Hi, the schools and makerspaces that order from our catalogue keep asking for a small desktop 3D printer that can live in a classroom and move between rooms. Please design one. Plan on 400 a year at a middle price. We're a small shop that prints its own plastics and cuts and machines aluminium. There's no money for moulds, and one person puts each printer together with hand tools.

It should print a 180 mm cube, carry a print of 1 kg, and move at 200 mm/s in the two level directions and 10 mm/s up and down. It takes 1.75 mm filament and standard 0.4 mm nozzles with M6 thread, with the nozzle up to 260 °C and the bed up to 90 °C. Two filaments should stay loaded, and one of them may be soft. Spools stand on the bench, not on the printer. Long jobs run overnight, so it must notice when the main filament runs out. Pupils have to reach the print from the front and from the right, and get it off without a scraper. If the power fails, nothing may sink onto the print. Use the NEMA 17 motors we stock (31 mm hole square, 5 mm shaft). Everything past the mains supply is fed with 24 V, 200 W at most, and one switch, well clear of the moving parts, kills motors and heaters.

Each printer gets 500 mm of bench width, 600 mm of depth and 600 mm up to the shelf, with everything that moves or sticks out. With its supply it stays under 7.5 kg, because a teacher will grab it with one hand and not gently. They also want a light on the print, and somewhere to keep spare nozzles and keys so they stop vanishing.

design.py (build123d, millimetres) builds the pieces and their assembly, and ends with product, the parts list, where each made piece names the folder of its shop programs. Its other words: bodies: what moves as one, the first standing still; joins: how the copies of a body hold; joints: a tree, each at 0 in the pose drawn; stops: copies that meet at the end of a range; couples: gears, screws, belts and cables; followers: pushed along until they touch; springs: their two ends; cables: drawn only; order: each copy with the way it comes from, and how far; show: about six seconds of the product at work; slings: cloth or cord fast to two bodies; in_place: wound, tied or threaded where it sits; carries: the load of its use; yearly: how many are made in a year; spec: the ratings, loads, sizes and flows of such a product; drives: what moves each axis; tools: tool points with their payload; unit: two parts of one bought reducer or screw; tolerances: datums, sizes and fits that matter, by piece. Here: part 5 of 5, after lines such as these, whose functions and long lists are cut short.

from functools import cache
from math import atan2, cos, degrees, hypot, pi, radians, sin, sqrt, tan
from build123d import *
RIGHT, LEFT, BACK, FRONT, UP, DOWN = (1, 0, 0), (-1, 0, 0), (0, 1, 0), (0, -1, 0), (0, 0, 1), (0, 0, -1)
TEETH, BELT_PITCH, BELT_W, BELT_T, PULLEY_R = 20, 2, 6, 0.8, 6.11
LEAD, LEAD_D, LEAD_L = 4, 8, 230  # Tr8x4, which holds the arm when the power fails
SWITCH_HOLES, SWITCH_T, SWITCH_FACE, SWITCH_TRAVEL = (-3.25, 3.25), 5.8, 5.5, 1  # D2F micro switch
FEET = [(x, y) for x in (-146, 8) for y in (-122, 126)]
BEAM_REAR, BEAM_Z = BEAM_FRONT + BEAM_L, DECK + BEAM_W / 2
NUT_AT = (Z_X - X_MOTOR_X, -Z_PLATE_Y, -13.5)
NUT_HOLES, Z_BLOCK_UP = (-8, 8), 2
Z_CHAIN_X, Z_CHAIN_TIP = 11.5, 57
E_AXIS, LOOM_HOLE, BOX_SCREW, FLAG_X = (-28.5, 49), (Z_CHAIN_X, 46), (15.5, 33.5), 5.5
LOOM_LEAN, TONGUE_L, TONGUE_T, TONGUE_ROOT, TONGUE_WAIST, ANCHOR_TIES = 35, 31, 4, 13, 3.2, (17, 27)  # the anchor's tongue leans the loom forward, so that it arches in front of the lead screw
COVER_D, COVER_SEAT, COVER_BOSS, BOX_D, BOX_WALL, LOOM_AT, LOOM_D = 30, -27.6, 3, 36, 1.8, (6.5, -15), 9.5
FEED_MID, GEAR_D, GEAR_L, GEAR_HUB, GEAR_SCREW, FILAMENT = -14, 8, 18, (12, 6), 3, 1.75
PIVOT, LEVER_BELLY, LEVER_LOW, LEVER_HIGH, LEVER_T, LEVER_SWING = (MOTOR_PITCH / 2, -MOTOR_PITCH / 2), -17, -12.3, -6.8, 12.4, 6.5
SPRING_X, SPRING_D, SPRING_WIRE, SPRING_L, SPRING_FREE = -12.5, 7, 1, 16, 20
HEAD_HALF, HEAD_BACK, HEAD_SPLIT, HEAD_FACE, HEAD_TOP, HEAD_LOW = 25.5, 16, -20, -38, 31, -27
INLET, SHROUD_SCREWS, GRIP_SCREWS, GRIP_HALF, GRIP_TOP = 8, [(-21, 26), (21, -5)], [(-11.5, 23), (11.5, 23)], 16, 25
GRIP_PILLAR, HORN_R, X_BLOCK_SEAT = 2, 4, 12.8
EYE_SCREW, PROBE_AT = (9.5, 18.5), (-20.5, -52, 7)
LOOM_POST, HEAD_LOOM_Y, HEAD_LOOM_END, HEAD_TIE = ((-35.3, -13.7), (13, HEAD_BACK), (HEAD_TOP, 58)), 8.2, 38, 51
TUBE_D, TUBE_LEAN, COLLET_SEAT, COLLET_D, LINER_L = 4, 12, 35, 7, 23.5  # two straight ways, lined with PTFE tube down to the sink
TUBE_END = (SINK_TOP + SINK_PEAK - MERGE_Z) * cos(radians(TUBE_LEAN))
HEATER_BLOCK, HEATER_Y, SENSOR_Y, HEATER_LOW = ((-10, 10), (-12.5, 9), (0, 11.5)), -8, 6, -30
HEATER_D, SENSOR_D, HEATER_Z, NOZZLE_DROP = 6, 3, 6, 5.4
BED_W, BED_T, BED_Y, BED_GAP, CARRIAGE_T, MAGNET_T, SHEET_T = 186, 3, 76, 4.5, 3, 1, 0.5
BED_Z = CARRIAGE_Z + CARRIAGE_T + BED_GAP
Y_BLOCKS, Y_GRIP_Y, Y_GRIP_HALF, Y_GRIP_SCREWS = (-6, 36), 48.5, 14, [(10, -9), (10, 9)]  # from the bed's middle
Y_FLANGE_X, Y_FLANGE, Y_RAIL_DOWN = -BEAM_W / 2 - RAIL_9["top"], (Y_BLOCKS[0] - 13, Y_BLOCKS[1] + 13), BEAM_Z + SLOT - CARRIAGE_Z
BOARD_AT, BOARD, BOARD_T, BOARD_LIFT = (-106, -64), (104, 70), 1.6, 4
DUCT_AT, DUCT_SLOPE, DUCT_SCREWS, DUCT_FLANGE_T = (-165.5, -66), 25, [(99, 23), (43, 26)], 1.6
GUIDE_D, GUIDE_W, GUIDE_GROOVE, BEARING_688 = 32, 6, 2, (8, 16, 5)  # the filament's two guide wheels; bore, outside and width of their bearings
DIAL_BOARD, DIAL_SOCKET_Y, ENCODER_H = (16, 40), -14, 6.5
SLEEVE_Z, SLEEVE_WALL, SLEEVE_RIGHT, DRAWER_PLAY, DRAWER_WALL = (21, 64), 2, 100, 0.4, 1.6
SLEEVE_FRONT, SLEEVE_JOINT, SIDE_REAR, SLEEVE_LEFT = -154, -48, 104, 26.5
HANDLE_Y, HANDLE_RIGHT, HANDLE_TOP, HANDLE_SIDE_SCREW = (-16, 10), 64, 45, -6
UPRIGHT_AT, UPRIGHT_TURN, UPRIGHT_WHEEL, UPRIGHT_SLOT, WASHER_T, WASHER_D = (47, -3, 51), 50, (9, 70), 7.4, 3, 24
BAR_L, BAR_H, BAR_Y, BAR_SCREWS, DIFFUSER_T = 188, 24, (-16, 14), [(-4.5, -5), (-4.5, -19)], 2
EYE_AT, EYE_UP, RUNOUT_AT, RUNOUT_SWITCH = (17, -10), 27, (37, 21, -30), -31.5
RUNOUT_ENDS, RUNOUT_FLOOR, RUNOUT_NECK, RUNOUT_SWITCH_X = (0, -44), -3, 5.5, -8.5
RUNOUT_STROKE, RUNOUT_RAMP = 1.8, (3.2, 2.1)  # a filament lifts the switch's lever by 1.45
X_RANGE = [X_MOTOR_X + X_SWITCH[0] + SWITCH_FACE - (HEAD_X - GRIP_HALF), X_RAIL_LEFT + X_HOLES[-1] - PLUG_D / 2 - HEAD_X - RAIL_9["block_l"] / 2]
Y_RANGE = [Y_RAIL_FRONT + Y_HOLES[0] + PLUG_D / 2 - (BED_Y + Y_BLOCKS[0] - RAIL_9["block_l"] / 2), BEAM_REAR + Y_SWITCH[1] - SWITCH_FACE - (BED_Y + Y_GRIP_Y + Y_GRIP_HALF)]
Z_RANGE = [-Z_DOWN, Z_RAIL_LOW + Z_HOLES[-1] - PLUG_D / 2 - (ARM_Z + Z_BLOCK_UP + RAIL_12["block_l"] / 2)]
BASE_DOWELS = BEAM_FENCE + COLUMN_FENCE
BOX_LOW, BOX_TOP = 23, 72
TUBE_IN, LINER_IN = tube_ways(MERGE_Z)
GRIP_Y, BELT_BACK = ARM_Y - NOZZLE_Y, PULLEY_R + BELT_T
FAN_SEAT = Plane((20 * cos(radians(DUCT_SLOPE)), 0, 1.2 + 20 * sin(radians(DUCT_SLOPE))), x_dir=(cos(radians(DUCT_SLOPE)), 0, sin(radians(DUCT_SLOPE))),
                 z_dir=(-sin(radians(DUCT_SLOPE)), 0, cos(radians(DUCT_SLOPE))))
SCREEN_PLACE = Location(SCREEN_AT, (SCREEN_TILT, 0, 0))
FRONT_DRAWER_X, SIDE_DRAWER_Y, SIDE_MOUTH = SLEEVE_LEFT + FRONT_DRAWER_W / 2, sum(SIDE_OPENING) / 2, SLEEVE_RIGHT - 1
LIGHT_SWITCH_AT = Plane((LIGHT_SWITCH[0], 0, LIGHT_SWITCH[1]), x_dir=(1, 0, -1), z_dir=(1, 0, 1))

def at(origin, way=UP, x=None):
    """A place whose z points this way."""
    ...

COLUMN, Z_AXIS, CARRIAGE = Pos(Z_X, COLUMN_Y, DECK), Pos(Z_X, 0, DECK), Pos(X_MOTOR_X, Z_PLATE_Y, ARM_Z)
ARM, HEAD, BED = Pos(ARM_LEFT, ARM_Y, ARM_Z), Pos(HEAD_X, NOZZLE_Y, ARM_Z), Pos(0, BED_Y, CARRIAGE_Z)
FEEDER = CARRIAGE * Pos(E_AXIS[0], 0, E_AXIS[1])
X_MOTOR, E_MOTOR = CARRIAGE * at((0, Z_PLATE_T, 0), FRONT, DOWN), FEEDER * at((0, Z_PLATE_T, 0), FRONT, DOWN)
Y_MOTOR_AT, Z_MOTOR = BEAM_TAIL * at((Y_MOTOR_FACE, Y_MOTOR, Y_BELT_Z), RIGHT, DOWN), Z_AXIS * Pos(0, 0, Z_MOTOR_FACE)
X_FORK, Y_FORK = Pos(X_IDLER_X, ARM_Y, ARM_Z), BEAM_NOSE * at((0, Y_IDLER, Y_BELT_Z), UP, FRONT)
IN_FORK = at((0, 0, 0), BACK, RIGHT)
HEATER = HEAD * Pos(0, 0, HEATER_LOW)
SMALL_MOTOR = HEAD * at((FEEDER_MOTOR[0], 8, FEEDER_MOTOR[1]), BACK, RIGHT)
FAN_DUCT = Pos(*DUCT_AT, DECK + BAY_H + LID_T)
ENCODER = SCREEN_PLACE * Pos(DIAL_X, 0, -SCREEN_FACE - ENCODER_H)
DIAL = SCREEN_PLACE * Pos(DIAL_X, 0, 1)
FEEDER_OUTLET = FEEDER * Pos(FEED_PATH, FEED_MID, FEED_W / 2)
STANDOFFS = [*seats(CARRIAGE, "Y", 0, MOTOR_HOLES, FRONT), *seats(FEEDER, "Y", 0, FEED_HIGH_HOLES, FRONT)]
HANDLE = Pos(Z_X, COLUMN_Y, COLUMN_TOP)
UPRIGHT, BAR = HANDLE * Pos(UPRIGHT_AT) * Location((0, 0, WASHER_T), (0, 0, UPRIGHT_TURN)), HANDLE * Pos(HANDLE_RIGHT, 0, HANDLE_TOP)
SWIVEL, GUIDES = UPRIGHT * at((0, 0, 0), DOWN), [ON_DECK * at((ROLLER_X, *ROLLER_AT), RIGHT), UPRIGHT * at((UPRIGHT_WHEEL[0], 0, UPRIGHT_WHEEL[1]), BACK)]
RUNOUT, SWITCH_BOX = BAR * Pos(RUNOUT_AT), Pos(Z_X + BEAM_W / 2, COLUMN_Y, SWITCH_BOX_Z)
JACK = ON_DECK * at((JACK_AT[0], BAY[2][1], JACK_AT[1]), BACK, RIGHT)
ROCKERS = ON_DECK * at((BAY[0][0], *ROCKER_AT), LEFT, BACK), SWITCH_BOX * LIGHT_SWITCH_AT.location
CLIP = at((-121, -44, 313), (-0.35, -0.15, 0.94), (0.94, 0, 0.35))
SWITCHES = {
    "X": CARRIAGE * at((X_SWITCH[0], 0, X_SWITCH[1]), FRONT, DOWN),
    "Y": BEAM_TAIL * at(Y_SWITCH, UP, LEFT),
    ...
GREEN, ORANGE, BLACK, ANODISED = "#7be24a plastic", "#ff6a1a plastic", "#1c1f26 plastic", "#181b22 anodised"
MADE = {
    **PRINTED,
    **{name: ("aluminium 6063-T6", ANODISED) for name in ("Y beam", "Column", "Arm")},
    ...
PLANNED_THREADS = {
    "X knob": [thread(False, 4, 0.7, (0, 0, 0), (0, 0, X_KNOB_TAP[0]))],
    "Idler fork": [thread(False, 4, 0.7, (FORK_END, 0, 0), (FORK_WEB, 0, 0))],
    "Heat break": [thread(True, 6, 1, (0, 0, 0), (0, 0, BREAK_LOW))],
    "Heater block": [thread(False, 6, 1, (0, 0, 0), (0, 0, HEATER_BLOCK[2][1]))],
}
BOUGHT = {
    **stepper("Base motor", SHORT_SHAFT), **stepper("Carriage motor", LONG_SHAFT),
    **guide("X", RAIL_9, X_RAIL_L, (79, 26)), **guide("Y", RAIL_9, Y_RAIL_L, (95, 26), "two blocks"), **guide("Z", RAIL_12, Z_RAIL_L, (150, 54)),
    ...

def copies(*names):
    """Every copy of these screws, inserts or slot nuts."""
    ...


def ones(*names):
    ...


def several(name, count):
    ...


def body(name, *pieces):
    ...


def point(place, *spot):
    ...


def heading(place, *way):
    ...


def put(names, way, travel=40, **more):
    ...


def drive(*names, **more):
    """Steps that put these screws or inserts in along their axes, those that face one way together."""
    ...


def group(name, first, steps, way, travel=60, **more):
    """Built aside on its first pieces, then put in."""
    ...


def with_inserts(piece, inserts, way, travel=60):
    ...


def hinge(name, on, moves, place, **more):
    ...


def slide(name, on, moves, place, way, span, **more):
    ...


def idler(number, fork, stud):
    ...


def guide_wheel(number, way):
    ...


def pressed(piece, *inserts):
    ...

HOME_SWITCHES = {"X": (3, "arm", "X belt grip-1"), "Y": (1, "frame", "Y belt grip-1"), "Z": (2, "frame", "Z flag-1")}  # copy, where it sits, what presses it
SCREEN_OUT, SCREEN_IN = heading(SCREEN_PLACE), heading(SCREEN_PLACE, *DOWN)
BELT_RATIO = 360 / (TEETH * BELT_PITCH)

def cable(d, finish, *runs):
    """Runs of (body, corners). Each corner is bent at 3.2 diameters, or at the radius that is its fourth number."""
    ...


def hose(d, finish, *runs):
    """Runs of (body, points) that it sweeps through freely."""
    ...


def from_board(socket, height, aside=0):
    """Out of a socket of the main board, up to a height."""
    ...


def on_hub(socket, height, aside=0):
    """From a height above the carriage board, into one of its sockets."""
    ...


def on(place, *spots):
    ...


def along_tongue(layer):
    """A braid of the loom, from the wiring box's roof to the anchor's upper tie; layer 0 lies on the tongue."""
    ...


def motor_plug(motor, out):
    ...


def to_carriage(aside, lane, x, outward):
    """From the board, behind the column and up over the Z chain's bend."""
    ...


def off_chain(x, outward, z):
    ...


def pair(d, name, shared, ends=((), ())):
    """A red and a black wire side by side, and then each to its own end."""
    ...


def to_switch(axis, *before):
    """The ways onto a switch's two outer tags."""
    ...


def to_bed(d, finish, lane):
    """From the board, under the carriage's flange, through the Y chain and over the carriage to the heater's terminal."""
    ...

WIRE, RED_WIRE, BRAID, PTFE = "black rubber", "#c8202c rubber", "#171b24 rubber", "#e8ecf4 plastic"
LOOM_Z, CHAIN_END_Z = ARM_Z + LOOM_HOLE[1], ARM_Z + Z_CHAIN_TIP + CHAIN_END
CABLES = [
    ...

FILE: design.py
    cable(2.2, RED_WIRE, ("frame", [*from_board("Power", 44, -2), *on(ROCKERS[0], (-3.5, 0, -85), (-3.5, 0, -17))])),
    cable(2.2, WIRE, ("frame", [*from_board("Power", 46, 2), (-61, 20, 46), *on(JACK, (2, 0, -36), (2, 0, -13))])),
    # Base
    cable(2.5, WIRE, ("frame", [*from_board("Y motor", 43), (-71, -5, 43), (-55, 40, 23), (-55, 76, 23), (-37, 76, 23), (-37, 146, 23), (-43.5, 172, 12), *motor_plug(Y_MOTOR_AT, 22)])),
    cable(2.5, WIRE, ("frame", [*from_board("Z motor", 44), (-86, -14, 44), *motor_plug(Z_MOTOR, 26)])),
    *pair(1.2, "frame", [*from_board("Y switch", 49), (-90, -20, 49), (-58, 45, 27), (-58, 71, 27), (-32, 71, 27), (-32, 142, 27), (-32, 156, 12), (24, 158, 12), (24, 160, 50)], to_switch("Y", (-13, 2.9))),
    *pair(1.2, "frame", [*from_board("Z switch", 49), (-98, -20, 49), (-96, 40, 22), (-96, 64, 22), (-168, 64, 22), (-189, 30, 26)], to_switch("Z", (-10, 14), (-10, 2.9))),
    cable(2.5, WIRE, ("frame", [*from_board("Display", 47), (-104, -111, 47), *on(SCREEN_PLACE, (0, 17, -16), (0, 10, -10.3), (0, 5, -10.3))])),
    cable(2.5, WIRE, ("frame", [*from_board("Dial", 45), (-126, -113, 45), (-152, -115, 38), *on(ENCODER, (0, DIAL_SOCKET_Y, -17), (0, DIAL_SOCKET_Y, -BOARD_T - 2))])),
    *pair(1.2, "frame", [*from_board("Bay fan", 49), (-147.5, DUCT_AT[1], 49), point(FAN_DUCT * FAN_SEAT.location, 0, 0, 0.5)]),
    # Bed: the heater's two wires and the thermistor's cable
    to_bed(2, RED_WIRE, -1), to_bed(2.5, WIRE, 0), to_bed(2, WIRE, 1),
    # Z carriage, through the Z chain
    *(cable(4, finish, ("frame", to_carriage(aside, lane, x, 1.3)), ("arm", [off_chain(x, 1.3, CHAIN_END_Z), off_chain(x, 1.3, LOOM_Z), point(CARRIAGE, Z_CHAIN_X + x, -8, LOOM_HOLE[1])]))
      for finish, aside, lane, x in ((WIRE, 4.7, 69, -2.2), (RED_WIRE, 9.2, 73.5, 2.2))),
    *(cable(2, finish, ("arm", [*on(CARRIAGE, (Z_CHAIN_X + x, -8, LOOM_HOLE[1]), (Z_CHAIN_X + x, -BOARD_LIFT - high, LOOM_HOLE[1])), *on_hub("Trunk", high, 2 * x)]))
      for finish, x, high in ((WIRE, -2.2, 22), (RED_WIRE, 2.2, 19))),  # the trunk's wires, out of their sheaths
    cable(2.5, WIRE, ("frame", to_carriage(12.7, 68, -3, -2)), ("arm", [off_chain(-3, -2, CHAIN_END_Z), off_chain(-3, -2, 170), (-182, 44, 152.5), (-240, 46, 152.5), (-240, 59.5, 124), *motor_plug(E_MOTOR, 31)])),
    cable(2.5, WIRE, ("frame", to_carriage(15.7, 71, 3, -2)), ("arm", [off_chain(3, -2, CHAIN_END_Z), off_chain(3, -2, 168), (-180, 38, 152.5), (-212, 38, 152.5), (-212, 45, 86), *motor_plug(X_MOTOR, 20)])),
    *pair(1.2, "arm", [*on_hub("X switch", 11.5)[::-1], *on(CARRIAGE, (38, -15.5, 30), (50, -2.5, 28.5), (58, -2.5, 28.5))], to_switch("X", (-8, 2.9))),
    *pair(1.2, "arm", [*on_hub("Feeder switch", 11.5)[::-1], *on(CARRIAGE, (2, -12, 26.6), (-12, -5, 25.8), (-42, -5, 24))], to_switch("Feeder", (-9.5, 2.9))),
    # The head's braided loom and its leads
    hose(LOOM_D, BRAID, ("arm", [*along_tongue(1), (-173, -35, 260), (-171, -54, 298), (-165, -63, 330), (-149, -65, 343)]),
         ("head", [(-134, -53, 335), *on(CLIP, (-5.5, 0, 2.5)), (-117, -30, 269), (-114, -19, 225), *on(HEAD, (-29.5, HEAD_LOOM_Y, 60), (-29.5, HEAD_LOOM_Y, HEAD_LOOM_END))])),
    hose(LOOM_D, BRAID, ("arm", [*along_tongue(0), (-168, -24, 261), (-165, -42, 298), (-160, -51, 329), (-145, -54, 346)]),
         ("head", [(-127, -50, 339), *on(CLIP, (5.5, 0, 2.5)), (-106, -31, 273), (-104, -19, 227), *on(HEAD, (-19.5, HEAD_LOOM_Y, 60), (-19.5, HEAD_LOOM_Y, HEAD_LOOM_END))])),
    *(cable(1.6, WIRE, ("arm", [*on(CARRIAGE, (LOOM_AT[0] + x, y - 7 * tan(radians(LOOM_LEAN)), BOX_TOP + 6), (LOOM_AT[0] + x, y, BOX_TOP - 1)), *on_hub(socket, -y - BOARD_LIFT)]))
      for socket, x, y in (("Head motor", -2, -17), ("Probe", 3, -18), ("Head fan", -3, -19), ("Left blower", 0, -18), ("Right blower", 3, -20), ("Thermistor", -2, -22), ("Heater", 2, -22))),
    *pair(1.6, "head", on(HEAD, (-27.5, 11, HEAD_LOOM_END), (-27.5, 11, 16), (-28, HEATER_Y, 4), (-28, HEATER_Y, HEATER_LOW + HEATER_Z), (-9.5, HEATER_Y, HEATER_LOW + HEATER_Z))),
    *pair(1, "head", on(HEAD, (-30, 11.8, HEAD_LOOM_END), (-30, 11.8, 10), (-30.5, -3, -2), (-30.5, -3, HEATER_LOW + HEATER_Z), (-23, -3, HEATER_LOW + HEATER_Z), (-16, SENSOR_Y, HEATER_LOW + HEATER_Z), (-9.7, SENSOR_Y, HEATER_LOW + HEATER_Z))),
    *pair(1.2, "head", on(HEAD, (-29.8, 10.3, HEAD_LOOM_END), (-29.8, 10.3, 19), (-29, -18, 19), (-30.5, -30, 10.5), (-14.6, -30, 10.5))),
    cable(1.6, WIRE, ("head", on(HEAD, (-32.3, 11, HEAD_LOOM_END), (-32.3, 11, 14), (-32, -5, -0.5), (-32, -36, -0.5), (-34.5, PROBE_AT[1], -0.5), (PROBE_AT[0] - 7.5, PROBE_AT[1], -0.5)))),
    *pair(1.2, "head", on(HEAD, (-31.5, 7, HEAD_LOOM_END + 2), (-31.5, 7, 34), (-42, 10, 34), (-42, 11.5, 24), (-42, 9.5, 14))),
    *pair(1.2, "head", on(HEAD, (-20, 8.5, HEAD_LOOM_END + 2), (-20, 8.5, 33.5), (-6, 10, 33.5), (20, 10, 32.5), (31, 10, 32), (33, 2.5, 24))),
    cable(2.5, WIRE, ("head", on(HEAD, (-18.5, 10.5, HEAD_LOOM_END + 5), (-18.5, 10.5, 35), (-6, 11.4, 35), (-2, 13, 44)))),
    # Light and run-out switch
    cable(1.5, RED_WIRE, ("frame", [*from_board("Light", 49), (-76.5, -20, 49), (-100, 35, 34), (-100, 64, 34), (-138, 64, 34), (-138, 62, 296), (-117, 62, 296), (-118, 48, 294), *on(ROCKERS[1], (-3.5, 0, -17))])),
    cable(1.5, RED_WIRE, ("frame", [*on(ROCKERS[1], (3.5, 0, -17), (3.5, 0, -26)), (-115, 52, 301), (-115, 62, 304), (-115, 61, 322), (-100, 61, 331), *on(BAR, (8, 24, -24), (8, 24, -12), (8, 2, -12), (13, -2, -2.6))])),
    cable(1.5, WIRE, ("frame", [*from_board("Light", 49, 2), (-74.5, -20, 49), (-98, 35, 35), (-98, 66, 35), (-136.5, 66, 35), (-136.5, 62, 312), (-115, 63, 320), (-100, 63, 329), *on(BAR, (9.6, 25, -24), (9.6, 25, -12), (9.6, 4, -12), (13, 1, -2.6))])),
    *(cable(1, "#8fe060 rubber", ("frame", [*from_board("Run-out", 49, side), (-83.5 + side, -20, 49), (-98, 30, 31 + side), (-98, 66, 31 + side), (-142 + side, 64, 31 + side), (-142 + side, 63, 240), (-112, 67 + side / 2, 260.5),
                                           *on(RUNOUT, (-17, 7 + side / 2, -46)), *on(SWITCHES["Run-out"], (5 * side, -4, 10 + side / 2), (5 * side, -4, 3.2))])) for side in (-1, 1)),
    # The X belt's two ends, which turn up round the horns into the grip's slits; drawn by their thickness
    *(cable(BELT_T, "black rubber", ("head", [point(HEAD, side * GRIP_HALF, GRIP_Y, BELT_BACK - BELT_T / 2), (*point(HEAD, side * (GRIP_PILLAR + BELT_T / 2), GRIP_Y, BELT_BACK - BELT_T / 2), HORN_R + BELT_T / 2),
                                              point(HEAD, side * (GRIP_PILLAR + BELT_T / 2), GRIP_Y, GRIP_TOP)])) for side in (-1, 1)),
    # Filament tubes, PTFE 4 x 2
    hose(4, PTFE, ("arm", [*on(FEEDER_OUTLET, (0, 0, 0), (0, 0, 13)), (-215, 8, 242), (-226, 6, 291), (-223, -2, 337), (-202, -14, 366), (-172, -26, 369)]),
         ("head", [(-132, -39, 351), *on(CLIP, (15, 0, 2.5)), (-94, -42, 284), (-89, -34, 245), point(HEAD, -11, 0, 62), *on(HEAD * TUBE_IN.location, (0, 0, COLLET_SEAT + 9), (0, 0, TUBE_END))])),
    hose(4, "#bfeedd plastic", ("frame", [*on(RUNOUT, (0, 0, RUNOUT_ENDS[0]), (0, 0, RUNOUT_ENDS[0] + 12)), (-46, 74, 387), point(BAR, EYE_AT[0], BAR_Y[1] + 2, EYE_AT[1] + EYE_UP), (-62, 36, 411), (-38, -46, 381), (-18, -89, 335), (-13, -87, 291)]),
         ("head", [(-29, -50, 246), (-56, -29, 223), *on(HEAD, (INLET, 0, 68), (INLET, 0, 58))])),  # its bow forward is the slack for the bed's right edge
    hose(4, PTFE, ("frame", [*on(RUNOUT, (0, 0, RUNOUT_ENDS[1]), (0, 0, RUNOUT_ENDS[1] - 14)), (-36, 98, 275), (-39, 152, 270), (-34, 181, 244), (-9, 184, 177), (23, 186, 111), (50, 215, 30), (68, 250, 2.5), (80, 275, 2.5)])),  # behind the tallest print
]

product = {
    "name": "Cantilever filament printer, linear-rail version",
    "yearly": 400,
    "pieces": {
        **{name: {"folder": name.lower().replace(" ", "_").replace("-", ""), "material": material, "finish": finish, **({"threads": PLANNED_THREADS[name]} if name in PLANNED_THREADS else {})} for name, (material, finish) in MADE.items()},
        **BOUGHT,
        "Head collet clip": {"folder": "collet_clip", "material": "PETG", "finish": ORANGE},
    },

    # The belts run, the pinch bearing's outer ring turns, the feeder switch's button (drawn pressed) springs out, and the loom clip rides on the loom; each is listed with the body nearest to it
    "bodies": {
        "frame": [],
        "bed": body("bed", *several("Y block", 2), "Y belt grip", "Bed carriage", *several("Bed spacer", 4), "Bed plate", "Bed heater", "Magnet sheet", "Build sheet", "Chain end-1"),
        "Y rotor": body("Y rotor", "Base motor shaft-1", "Pulley-1"),
        "Y idler": ones("Idler-1"),
        "Z rotor": body("Z rotor", "Base motor shaft-2", "Coupler", "Lead screw"),
        "arm": body("arm", "Z block", "Z plate", "Arm", "X rail", "X rail stop", "Carriage motor-1", "Carriage motor-2", "Carriage cover", "Shaft bearing outer", "Lead nut", "Micro switch-3", "Micro switch-4", "Switch button-4", "Flag bracket", "Z flag",
                    "Wiring box", "Loom anchor", "Feeder body", "Feeder cover", "Feeder spring", "Push fitting-3", "X belt", "Idler fork-2", "Idler hub-2", "Idler axle-2", *several("Tensioner cheek", 2),
                    "Tensioner block", "X knob", "Chain end-3", "Carriage board", *several("Carriage board spacer", 2), *several("Anchor tie", len(ANCHOR_TIES)), "Grommet", "Collet clip",
                    *several("Arm dowel", 2), *several("Motor standoff", len(STANDOFFS)), *copies("Arm nut", "Cheek nut")),
        "X rotor": body("X rotor", "Carriage motor shaft-1", "Pulley-2", "Shaft bearing inner"),
        "X idler": ones("Idler-2"),
        "feeder rotor": body("feeder rotor", "Carriage motor shaft-2", "Drive gear", "Hand wheel", "Wheel screw"),
        "feeder lever": ones("Feeder lever", "Pinch bearing", "Pinch axle"),
        "head": body("head", "X block", "Head carriage", "X belt grip", "Tube collet", "Liner", "Heat sink", "Heat break", "Heater block", "Nozzle", "Cartridge heater", "Thermistor", "Sock", "Head shroud", "Head fan",
                     "Left eye", "Right eye", *several("Blower", 2), "Right duct", "Left duct", "Probe", "Probe sleeve", *several("Probe nut", 2), "Head feeder", "Thumb screw", "Head collet clip", "Head motor", "Head tie", "Loom clip"),
        "head rotor": ones("Head motor shaft", "Spinner"),
        "run-out lever": ones("Run-out lever"),
        "upright": body("upright", "Upright", "Swivel screw", "Guide axle", "Guide bearing inner-2"),
        **{name: ones(f"Guide wheel-{number}", f"Guide bearing outer-{number}") for number, name in ((1, "lower wheel"), (2, "upper wheel"))},
        "dial": body("dial", "Encoder shaft", "Dial"),
        "front drawer": ones("Front drawer", "Drawer magnet-1"),
        "side drawer": ones("Side drawer", "Drawer magnet-2"),
        **{f"{axis} button": [f"Switch button-{number}"] for axis, (number, _, _) in HOME_SWITCHES.items()},
    },
    "joins": [
        *([foot, "Base plate-1", "glue"] for foot in several("Foot", len(FEET))),
        # The knurled inserts are melted in
        *pressed("Y knob", "Y knob insert"), *pressed("Y belt grip", "Y grip insert"), *pressed("Z motor cover", "Z cover insert"), *pressed("Roller bracket", "Roller insert"), *pressed("Screen back", "Stand insert"),
        *pressed("Side sleeve", "Sleeve insert"), *pressed("Handle", "Handle insert"), *pressed("Upright", "Upright insert"), *pressed("Light bar", "Bar insert"), *pressed("Carriage cover", "Nut insert"), *pressed("Flag bracket", "Flag insert"),
        *pressed("Head carriage", "Carriage insert"), *pressed("Head shroud", "Shroud insert"),
        *pressed("Run-out case", "Run-out insert"), *pressed("Feeder body", "Feeder insert"),
        ["Y rail stop-1", "Y rail-1", "press"], ["Rail stop-1", "Z rail-1", "press"], ["X rail stop-1", "X rail-1", "press"],
        *([dowel, "Base plate-1", "press"] for dowel in several("Frame dowel", len(BASE_DOWELS))), *([dowel, "Z plate-1", "press"] for dowel in several("Arm dowel", 2)),
        *([f"{kind} magnet-{number}", f"{which} {kind.lower()}-1", "glue"] for kind in ("Drawer", "Sleeve") for number, which in ((1, "Front"), (2, "Side"))),
        ["Idler axle-1", "Idler fork-1", "press"], ["Idler axle-2", "Idler fork-2", "press"], ["Pinch axle-1", "Feeder lever-1", "press"],  # push fits, kept in by the walls beside them
        ["Shaft bearing inner-1", "Carriage motor shaft-1", "press"],  # a slip fit, so that the motor's own bearings locate the shaft
        ["Shaft bearing outer-1", "Carriage cover-1", "press"], *([f"Guide bearing outer-{number}", f"Guide wheel-{number}", "press"] for number in (1, 2)),
        ["Switch button-4", "Micro switch-4", "snap"],
        ["Guide bearing inner-1", "Lower axle-1", "press"], ["Lower axle-1", "Roller bracket-1", "press"], ["Guide bearing inner-2", "Guide axle-1", "press"], ["Guide axle-1", "Upright-1", "press"],
        ["Swivel screw-1", "Upright insert-1", "glue"],  # thread locker
        ["Spinner-1", "Head motor shaft-1", "glue"],
        ["Tube collet-1", "Head carriage-1", "press"],  # its barbs bite into the print
        ["Bed heater-1", "Bed plate-1", "glue"], ["Magnet sheet-1", "Bed plate-1", "glue"], ["Build sheet-1", "Magnet sheet-1", "magnet"],
        ["X draw stud-1", "Idler fork-2", "glue"], ["Y draw stud-1", "Idler fork-1", "glue"],  # thread locker; the belt's two strands, at 25 N each, keep each knob seated and its thread locked
        ["LED strip-1", "Light bar-1", "glue"], ["Diffuser-1", "Light bar-1", "glue"],
        ["Probe sleeve-1", "Probe-1", "glue"], ["Push fitting-1", "Tube eye-1", "snap"], ["Collet clip-1", "Push fitting-3", "snap"], ["Head collet clip-1", "Head feeder-1", "snap"],
        *([tie, "Loom anchor-1", "tie"] for tie in several("Anchor tie", len(ANCHOR_TIES))), ["Head tie-1", "Head carriage-1", "tie"],
        ["Rocker switch-1", "Bay wall-1", "snap"], ["Rocker switch-2", "Switch box-1", "snap"],
        ["Encoder-1", "Dial board-1", "solder"], ["Lamp-1", "Dial board-1", "solder"],
        ["Sock-1", "Heater block-1", "press"],  # stretched over it
    ],
    "joints": [
        slide("Y", "frame", "bed", BED * Pos(Y_FLANGE_X + 6, sum(Y_BLOCKS) / 2, Y_RAIL_DOWN), BACK, Y_RANGE),
        slide("Z", "frame", "arm", CARRIAGE * Pos(NUT_AT[0], 8, Z_BLOCK_UP), UP, Z_RANGE),
        slide("X", "arm", "head", HEAD * Pos(0, HEAD_BACK + 4, 0), RIGHT, X_RANGE),
        hinge("Y motor", "frame", "Y rotor", Y_MOTOR_AT),
        hinge("Y idler", "frame", "Y idler", Y_FORK * IN_FORK),
        hinge("Z motor", "frame", "Z rotor", Z_MOTOR),
        hinge("X motor", "arm", "X rotor", X_MOTOR),
        hinge("X idler", "arm", "X idler", X_FORK * at((0, 0, 0), FRONT)),
        hinge("feeder", "arm", "feeder rotor", E_MOTOR),
        hinge("head feeder", "head", "head rotor", SMALL_MOTOR),
        hinge("feeder lever", "arm", "feeder lever", FEEDER * at((PIVOT[0], FEED_MID, PIVOT[1]), BACK), range=[0, LEVER_SWING]),
        hinge("swivel", "frame", "upright", UPRIGHT, holds_by=["Swivel washer-1", "Upright-1"]),  # the wave washer draws the upright down onto the rubber
        hinge("lower wheel", "frame", "lower wheel", GUIDES[0], holds_by="load"),  # the filament turns these two
        hinge("upper wheel", "upright", "upper wheel", GUIDES[1], holds_by="load"),
        hinge("dial", "frame", "dial", DIAL, holds_by=["Encoder shaft-1", "Encoder-1"]),
        slide("front drawer", "frame", "front drawer", Pos(FRONT_DRAWER_X, SLEEVE_FRONT, BEAM_Z), FRONT, (0, 80), comes_out=True),
        slide("side drawer", "frame", "side drawer", Pos(SLEEVE_RIGHT, SIDE_DRAWER_Y, BEAM_Z), RIGHT, (0, 55), comes_out=True),
        slide("run-out", "frame", "run-out lever", SWITCHES["Run-out"] * Pos(0, SWITCH_FACE, SWITCH_T / 2), heading(SWITCHES["Run-out"], *FRONT), (0, RUNOUT_STROKE), holds_by="load"),  # the filament lifts it
        *(slide(f"{axis} home", carrier, f"{axis} button", SWITCHES[axis] * Pos(0, SWITCH_FACE, SWITCH_T / 2), heading(SWITCHES[axis], *FRONT), (0, SWITCH_TRAVEL)) for axis, (_, carrier, _) in HOME_SWITCHES.items()),
    ],
    "stops": [
        {"joint": joint, "at": round(end, 2), "between": ones(*pair)} for joint, end, pair in (
            ("X", X_RANGE[0], ("X belt grip", "Micro switch-3")), ("X", X_RANGE[1], ("X block", "X rail stop")),
            ("Y", Y_RANGE[0], ("Y block", "Y rail stop")), ("Y", Y_RANGE[1], ("Y belt grip", "Micro switch-1")),
            ("Z", Z_RANGE[0], ("Z flag", "Micro switch-2")), ("Z", Z_RANGE[1], ("Z block", "Rail stop-1")),
            ("feeder lever", 0, ("Feeder lever", "Feeder body")), ("feeder lever", LEVER_SWING, ("Feeder lever", "Feeder body")),
            ("front drawer", 0, ("Front drawer", "Front sleeve")), ("side drawer", 0, ("Side drawer", "Side sleeve")))
    ],
    "couples": [
        {"follows": "Z motor", "drive": "Z", "ratio": -360 / LEAD, "between": ["Lead screw-1", "Lead nut-1"], "unit": True},
        {"follows": "Y motor", "drive": "Y", "ratio": -BELT_RATIO, "between": ["Pulley-1", "Y belt grip-1"], "belt": "Y belt-1"},
        {"follows": "X motor", "drive": "X", "ratio": -BELT_RATIO, "between": ["Pulley-2", "X belt grip-1"], "belt": "X belt-1"},
        {"follows": "Y idler", "drive": "Y motor", "between": ["Idler-1", "Pulley-1"], "belt": "Y belt-1"},
        {"follows": "X idler", "drive": "X motor", "between": ["Idler-2", "Pulley-2"], "belt": "X belt-1"},
    ],
    "followers": [{"joint": f"{axis} home", "between": [f"Switch button-{number}", flag], "toward": -1} for axis, (number, _, flag) in HOME_SWITCHES.items()],
    "springs": [{"copy": "Feeder spring-1", "from": ["feeder lever", point(FEEDER, SPRING_X, FEED_MID, LEVER_HIGH - 1)], "to": ["arm", point(FEEDER, SPRING_X, FEED_MID, LEVER_HIGH - 1 + SPRING_L)]}],
    "slings": [["Y chain-1", "frame", "bed"], ["Z chain-1", "frame", "arm"]],  # drag chains, which roll link by link
    # 0.4 N m on a pitch radius of 6.37 gives 62 N. Z runs at half current: 0.2 N m on a lead of 4 at 35% gives 110 N. Running, a stepper keeps about 70% of that.
    # Unpowered, the arm's 18 N turn the screw back with 5 mN m at most, against the motor's detent of 15.
    # The feeder's spring presses the filament onto the gear with 58 N.
    "drives": [
        {"joint": "X", "by": ["Carriage motor-1", "Carriage motor shaft-1"], "rated": 44, "peak": 62, "speed": 200},
        {"joint": "Y", "by": ["Base motor-1", "Base motor shaft-1"], "rated": 44, "peak": 62, "speed": 200},
        {"joint": "Z", "by": ["Base motor-2", "Base motor shaft-2"], "rated": 77, "peak": 110, "speed": 10},
        {"joint": "feeder", "by": ["Carriage motor-2", "Carriage motor shaft-2"], "rated": 0.28, "peak": 0.4, "speed": 600},
        {"joint": "head feeder", "by": ["Head motor-1", "Head motor shaft-1"], "rated": 0.07, "peak": 0.1, "speed": 3000},
    ],
    "tools": [{"on": "Nozzle-1", "at": point(HEATER, 0, 0, -NOZZLE_DROP), "payload_kg": 0}, {"on": "Build sheet-1", "at": [0, BED_Y, BED_Z + BED_T + MAGNET_T + SHEET_T], "payload_kg": 1}],
    "carries": [{"on": ["Build sheet-1"], "newtons": 10}],
    # Rails: 24 V 8.3 A from the supply, through the GX16 socket (10 A), the rocker switch (10 A DC) and the board's 10 A fuse; 5 V 1 A and 3.3 V 0.3 A from the board's regulators.
    # Each 24 V lead that leaves the board has a fuse below its plug's rating: bed 5 A (F2), hot end 3 A (F3), head fans 1 A (F4), bay fan (F5) and light (F6) 0.5 A.
    # The rocker, at the front of the left side and clear of the bed, is the stop: it cuts drives and heaters. The steppers count steps from their home switches; they have no encoder and no brake.
    # Motors, each on an A4988 driver (2 A peak): X (A1), carriage feeder (A2) and head feeder (A3) by the Carriage socket and the Z chain; Z (A4) and Y (A5) by their own sockets.
    # A trunk of 17 wires runs through the Z chain to the carriage board. Each part of the head keeps its own lead, which runs in the braided loom to its own socket there.
    # Heaters: bed 3.8 A (Q1) with its thermistor by the Bed socket and the Y chain; hot end 2.1 A (Q2) by the trunk. Each thermistor has a return wire of its own.
    # Fans: both blowers 0.2 A (Q3) and the head's fan (24 V) by the trunk; the bay's fan (24 V) by its own socket.
    # Inputs: X switch, the carriage feeder's run-out switch and probe by the trunk; Y, Z and run-out switches, dial and display (5 V, serial) by their own sockets. Light: 24 V 0.1 A through its own rocker.
    "cables": CABLES,
    "tolerances": {"together": [["Z plate", "Arm"]]},  # the dowels' holes are reamed through both, once the arm is set level
    "order": [
        {"put": ["Base plate-1"]},
        put(several("Frame dowel", len(BASE_DOWELS)), UP, 15), put("Cross bar", DOWN, 20), *drive("Cross bar screw"), put(several("Foot", len(FEET)), DOWN, 20),
        *group("beam", "Y beam", [
            put(copies("Beam nut"), FRONT, 280), put(copies("Y rail nut"), FRONT, 280), put(("Y rail", *several("Y block", 2)), LEFT),
            *drive("Y rail screw", aside={"Y block-1": [0, -107, 0], "Y block-2": [0, -89, 0]}), put("Y rail stop", LEFT, 15)], UP),
        *drive("Beam screw", "Cross beam screw"),
        put("Column", UP), *drive("Column screw"),
        put(("Z rail", "Z block"), FRONT), *drive("Z rail screw"), put("Rail stop-1", FRONT, 15),
        # Y drive and drawers
        *group("Y switch", "Y switch holder", [put(("Micro switch-1", "Switch button-1"), UP, 15), *drive("Y switch screw")], BACK), *drive("Y holder screw"),
        *group("Y drive", "Y motor mount", [put(("Base motor-1", "Base motor shaft-1"), LEFT), *drive("Y motor screw"), put("Pulley-1", RIGHT), *drive("Y pulley screw")], BACK),
        *drive("Y mount screw"),
        put("Sleeve nut-2", FRONT, 260), put("Sleeve nut-1", FRONT, 190),
        *with_inserts("Side sleeve", ["Sleeve insert"], RIGHT), *drive("Side sleeve screw"), put("Sleeve magnet-2", RIGHT, 80),
        put("Front sleeve", FRONT, 120), *drive("Front sleeve screw"), put("Sleeve magnet-1", FRONT, 110),
        *with_inserts("Y belt grip", ["Y grip insert"], UP),
        *group("Y idler", "Idler fork-1", idler(1, Y_FORK, "Y draw stud"), FRONT),
        {"put": ["Y belt-1"], "in_place": "threaded"},
        put("Y tensioner", FRONT, 50), *drive("Y tensioner screw"),
        *with_inserts("Y knob", ["Y knob insert"], FRONT),
        put(("Y chain", "Chain end-1", "Chain end-2"), UP, 80), *drive("Y chain foot screw"),
        put("Bed carriage", UP), *drive("Y block screw", "Y grip screw", "Y chain screw"),
        # Electronics and Z motor
        put(several("Board spacer", 4), UP, 15), put("Main board", UP), *drive("Board screw"),
        *group("bay", "Bay wall", [put("Power socket", BACK, 25), put("Socket nut", FRONT, 20), put("Rocker switch-1", LEFT, 25)], UP),
        put("Bay lid", UP), put("Rear lid", UP), *drive("Lid screw"),
        put("Fan duct", UP), *drive("Duct screw"), put("Bay fan", heading(FAN_SEAT.location)), *drive("Bay fan screw"),
        *group("screen", "Screen housing", [
            put("Display", SCREEN_IN, 25),
            *group("dial board", "Dial board", [put(("Encoder", "Encoder shaft"), SCREEN_OUT, 20), put("Lamp", SCREEN_OUT, 20)], SCREEN_IN, 35),
            put("Encoder nut", SCREEN_OUT, 25), put("Dial", SCREEN_OUT, 25), *drive("Dial screw"),
            *with_inserts("Screen back", ["Stand insert"], SCREEN_IN, 25), *drive("Screen screw")], FRONT),
        *drive("Stand screw"),
        *group("Z drive", "Z motor cover", [*drive("Z cover insert"), put(("Base motor-2", "Base motor shaft-2"), DOWN, 70), *drive("Z motor screw")], LEFT, 80),
        *drive("Z cover screw"),
        put("Coupler", UP, 30),
        # Behind the column
        put("Bracket nut-1", UP, 170), put("Bracket nut-2", UP, 170),
        *group("supply", "Rear bracket", [put("Supply", BACK), *drive("Supply screw"), put(("Z chain", "Chain end-3", "Chain end-4"), UP, 150), *drive("Z chain foot screw")], LEFT, 120), *drive("Bracket screw"),
        # Z carriage and arm
        *group("arm", "Arm", [
            put(("X rail", "X block"), FRONT), *drive("X rail screw", aside={"X block-1": [191, 0, 0]}), put("X rail stop", FRONT, 15),
            put("Arm nut-2", LEFT, 90), put("Arm nut-1", LEFT, 30), put("Cheek nut", RIGHT, 20), put("Z plate", BACK), put(several("Arm dowel", 2), BACK, 25), *drive("Arm screw"),
            put(("Micro switch-3", "Switch button-3"), FRONT, 20), *drive("X switch screw")], FRONT),
        *drive("Z block screw"),
        *drive("Z chain screw"), put("Grommet", FRONT, 15), put("Loom anchor", FRONT), *drive("Anchor screw"),
        put(("Carriage motor-1", "Carriage motor shaft-1"), BACK, 60), put(several("Motor standoff", 4), FRONT, 15), put("Pulley-2", FRONT), *drive("X pulley screw"),
        put("X belt grip", UP, 20),
        *group("X idler", "Idler fork-2", idler(2, X_FORK, "X draw stud"), RIGHT),
        {"put": ["X belt-1"], "in_place": "threaded"},
        put("Tensioner cheek-1", FRONT), put("Tensioner cheek-2", BACK), *drive("Front cheek screw", "Rear cheek screw"),
        put("Tensioner block", RIGHT), *drive("Front end screw", "Rear end screw"), put("X knob", RIGHT, 20),
        *group("cover", "Carriage cover", [put(("Shaft bearing inner", "Shaft bearing outer"), FRONT, 15), *drive("Nut insert"), put("Lead nut", DOWN), *drive("Nut screw")], FRONT),
        *drive("X motor screw", "Cover screw"),
        put("Lead screw", UP, 100), *drive("Coupler screw"),
        *with_inserts("Flag bracket", ["Flag insert"], FRONT, 20), *drive("Flag bracket screw"), put("Z flag", FRONT, 10), *drive("Flag screw"),
        *group("roller", "Roller bracket", [*drive("Roller insert"), put("Lower axle", LEFT, 30), *guide_wheel(1, LEFT), put(("Micro switch-2", "Switch button-2"), LEFT, 20), *drive("Z switch screw")], LEFT), *drive("Roller screw"),
        put(("Carriage motor-2", "Carriage motor shaft-2"), BACK, 60), put(("Motor standoff-5", "Motor standoff-6"), FRONT, 15),
        put("Drive gear", FRONT), *drive("Gear screw"),         *group("feeder body", "Feeder body", [*drive("Feeder insert"), put(("Micro switch-4", "Switch button-4"), LEFT, 20), *drive("Feeder switch screw")], FRONT),
        *group("lever", "Feeder lever", [put("Pinch bearing", UP, 15), put("Pinch axle", FRONT, 20)], FRONT), put("Feeder spring", FRONT, 25),
        put("Feeder cover", FRONT), *drive("Feeder cover screw", "Feeder screw"), put("Push fitting-3", UP, 15), put("Collet clip", LEFT, 15), put("Hand wheel", FRONT, 15), put("Wheel screw", UP, 25),
        put(several("Carriage board spacer", 2), FRONT, 15), put("Carriage board", FRONT), *drive("Carriage board screw"), put("Wiring box", FRONT), *drive("Box screw"),
        # Head
        *group("head carriage", "Head carriage", [*drive("Carriage insert"), put("Tube collet", heading(TUBE_IN.location), 15)], FRONT), *drive("X block screw", "X grip screw"),
        *group("hot end", "Heater block", [put("Cartridge heater", LEFT, 25), put("Thermistor", LEFT, 25), *drive("Heater screw", "Thermistor screw"), put("Heat break", UP, 15), put("Nozzle", DOWN, 15),
                                           put("Sock", DOWN, 20), put("Heat sink", UP, 25), *drive("Heat break screw")], DOWN, path=[[0, 0, -3], [0, -60, 0]]),
        *drive("Sink screw"), put("Liner", heading(LINER_IN.location), 30),
        *group("head feeder", ("Head feeder", "Thumb screw", "Head motor", "Head motor shaft"), [put("Spinner", BACK, 10), put("Head collet clip", FRONT, 15)], UP), *drive("Head feeder screw"),
        put("Left duct", FRONT, 60), *drive("Left duct screw"),
        *group("shroud", "Head shroud", [*drive("Shroud insert"), put("Head fan", FRONT, path=[[0, -10.2, 0], [5, 0, 0], [0, -30, 0]]), *drive("Head fan screw"), put(("Left eye", "Right eye"), FRONT, 10), *drive("Eye pin"),
                                         put("Probe", LEFT), put(several("Probe nut", 2), LEFT, 15), *drive("Probe screw"), put("Probe sleeve", DOWN)], FRONT), *drive("Shroud screw"),
        put("Blower-1", RIGHT), put("Blower-2", FRONT, 70), *drive("Blower screw"), put("Right duct", RIGHT), *drive("Right duct screw"),
        # Bed
        put(several("Bed spacer", 4), UP, 10),
        *group("bed", "Bed plate", [put("Bed heater", DOWN, 20), put("Magnet sheet", UP, 20)], UP, 8), *drive("Levelling screw"), put("Build sheet", RIGHT, 200),
        # Handle and light
        put("Switch box nut-1", UP, 100), put("Switch box nut-2", UP, 40), put("Handle nut", UP, 20),
        *group("switch box", "Switch box", [put("Rocker switch-2", heading(LIGHT_SWITCH_AT.location), 25)], RIGHT), *drive("Switch box screw"),
        *with_inserts("Handle", ["Handle insert"], UP), *drive("Handle screw", "Handle side screw"),
        put("Swivel washer", UP, 10), *group("upright", "Upright", [*drive("Upright insert"), *guide_wheel(2, heading(UPRIGHT, *RIGHT)), put("Guide axle", heading(GUIDES[1]), 20)], UP),
        put("Wave washer", DOWN, path=[[0, 0, -20], [0, -40, 0]]), put("Swivel screw", DOWN, path=[[0, 0, -27], [0, -40, 0]]),
        *group("light", "Light bar", [
            *drive("Bar insert"), put("LED strip", DOWN), put("Diffuser", DOWN, 10), put("Tube eye", BACK, 10), *drive("Eye screw")], BACK),
        *drive("Bar screw"),
        *group("run-out", "Run-out case", [*drive("Run-out insert"), put(("Run-out switch", "Run-out lever"), BACK, 15), *drive("Run-out switch screw"),
                                           put("Push fitting-1", UP, 15), put("Push fitting-2", DOWN, 15)], RIGHT),
        *group("front drawer", "Front drawer", [put("Drawer magnet-1", BACK, 10)], FRONT, 120), *group("side drawer", "Side drawer", [put("Drawer magnet-2", LEFT, 10)], RIGHT, 90),
        put("Loom clip", FRONT), put("Supply plug", BACK, 20),
        {"put": several("Anchor tie", len(ANCHOR_TIES)), "in_place": "tied"}, {"put": ["Head tie-1"], "in_place": "tied"},
    ],
    "show": [
        {"move": {"X": 85, "Y": -100, "Z": -9.5, "swivel": 90}, "seconds": 1.2},
        *({"move": {"X": x, "Y": y, "feeder": 300 * i, "lower wheel": 85 * i, "head feeder": 500 * i, "upper wheel": 30 * i}, "seconds": 0.7}
          for i, (x, y) in enumerate(((150, -50), (150, -160), (25, -160), (25, -50)), 1)),
        {"move": {"X": 90, "Y": -180, "Z": 150}, "seconds": 1.6},
        {"move": {"X": 0, "Y": 0, "Z": 0, "swivel": 0, "front drawer": 50}, "seconds": 1.6},
    ],
    "spec": {"grams": 6450, "volts": 24, "watts": 200, "hot": {"Cartridge heater-1": 260, "Bed heater-1": 90},
             "mates": [["Y motor mount-1", "NEMA 17"], ["Z plate-1", "NEMA 17"], ["Z motor cover-1", "NEMA 17"]],
             "loads": [{"on": "Handle-1", "newtons": 120, "way": list(UP), "at": point(HANDLE, 28, -3, HANDLE_TOP - 5)},  # carried, with a jerk
                       {"on": "Guide wheel-2", "newtons": 12, "way": list(DOWN), "at": point(UPRIGHT, UPRIGHT_WHEEL[0], 0, UPRIGHT_WHEEL[1] + GUIDE_D / 2 - GUIDE_GROOVE)}]},  # a snagged filament
}
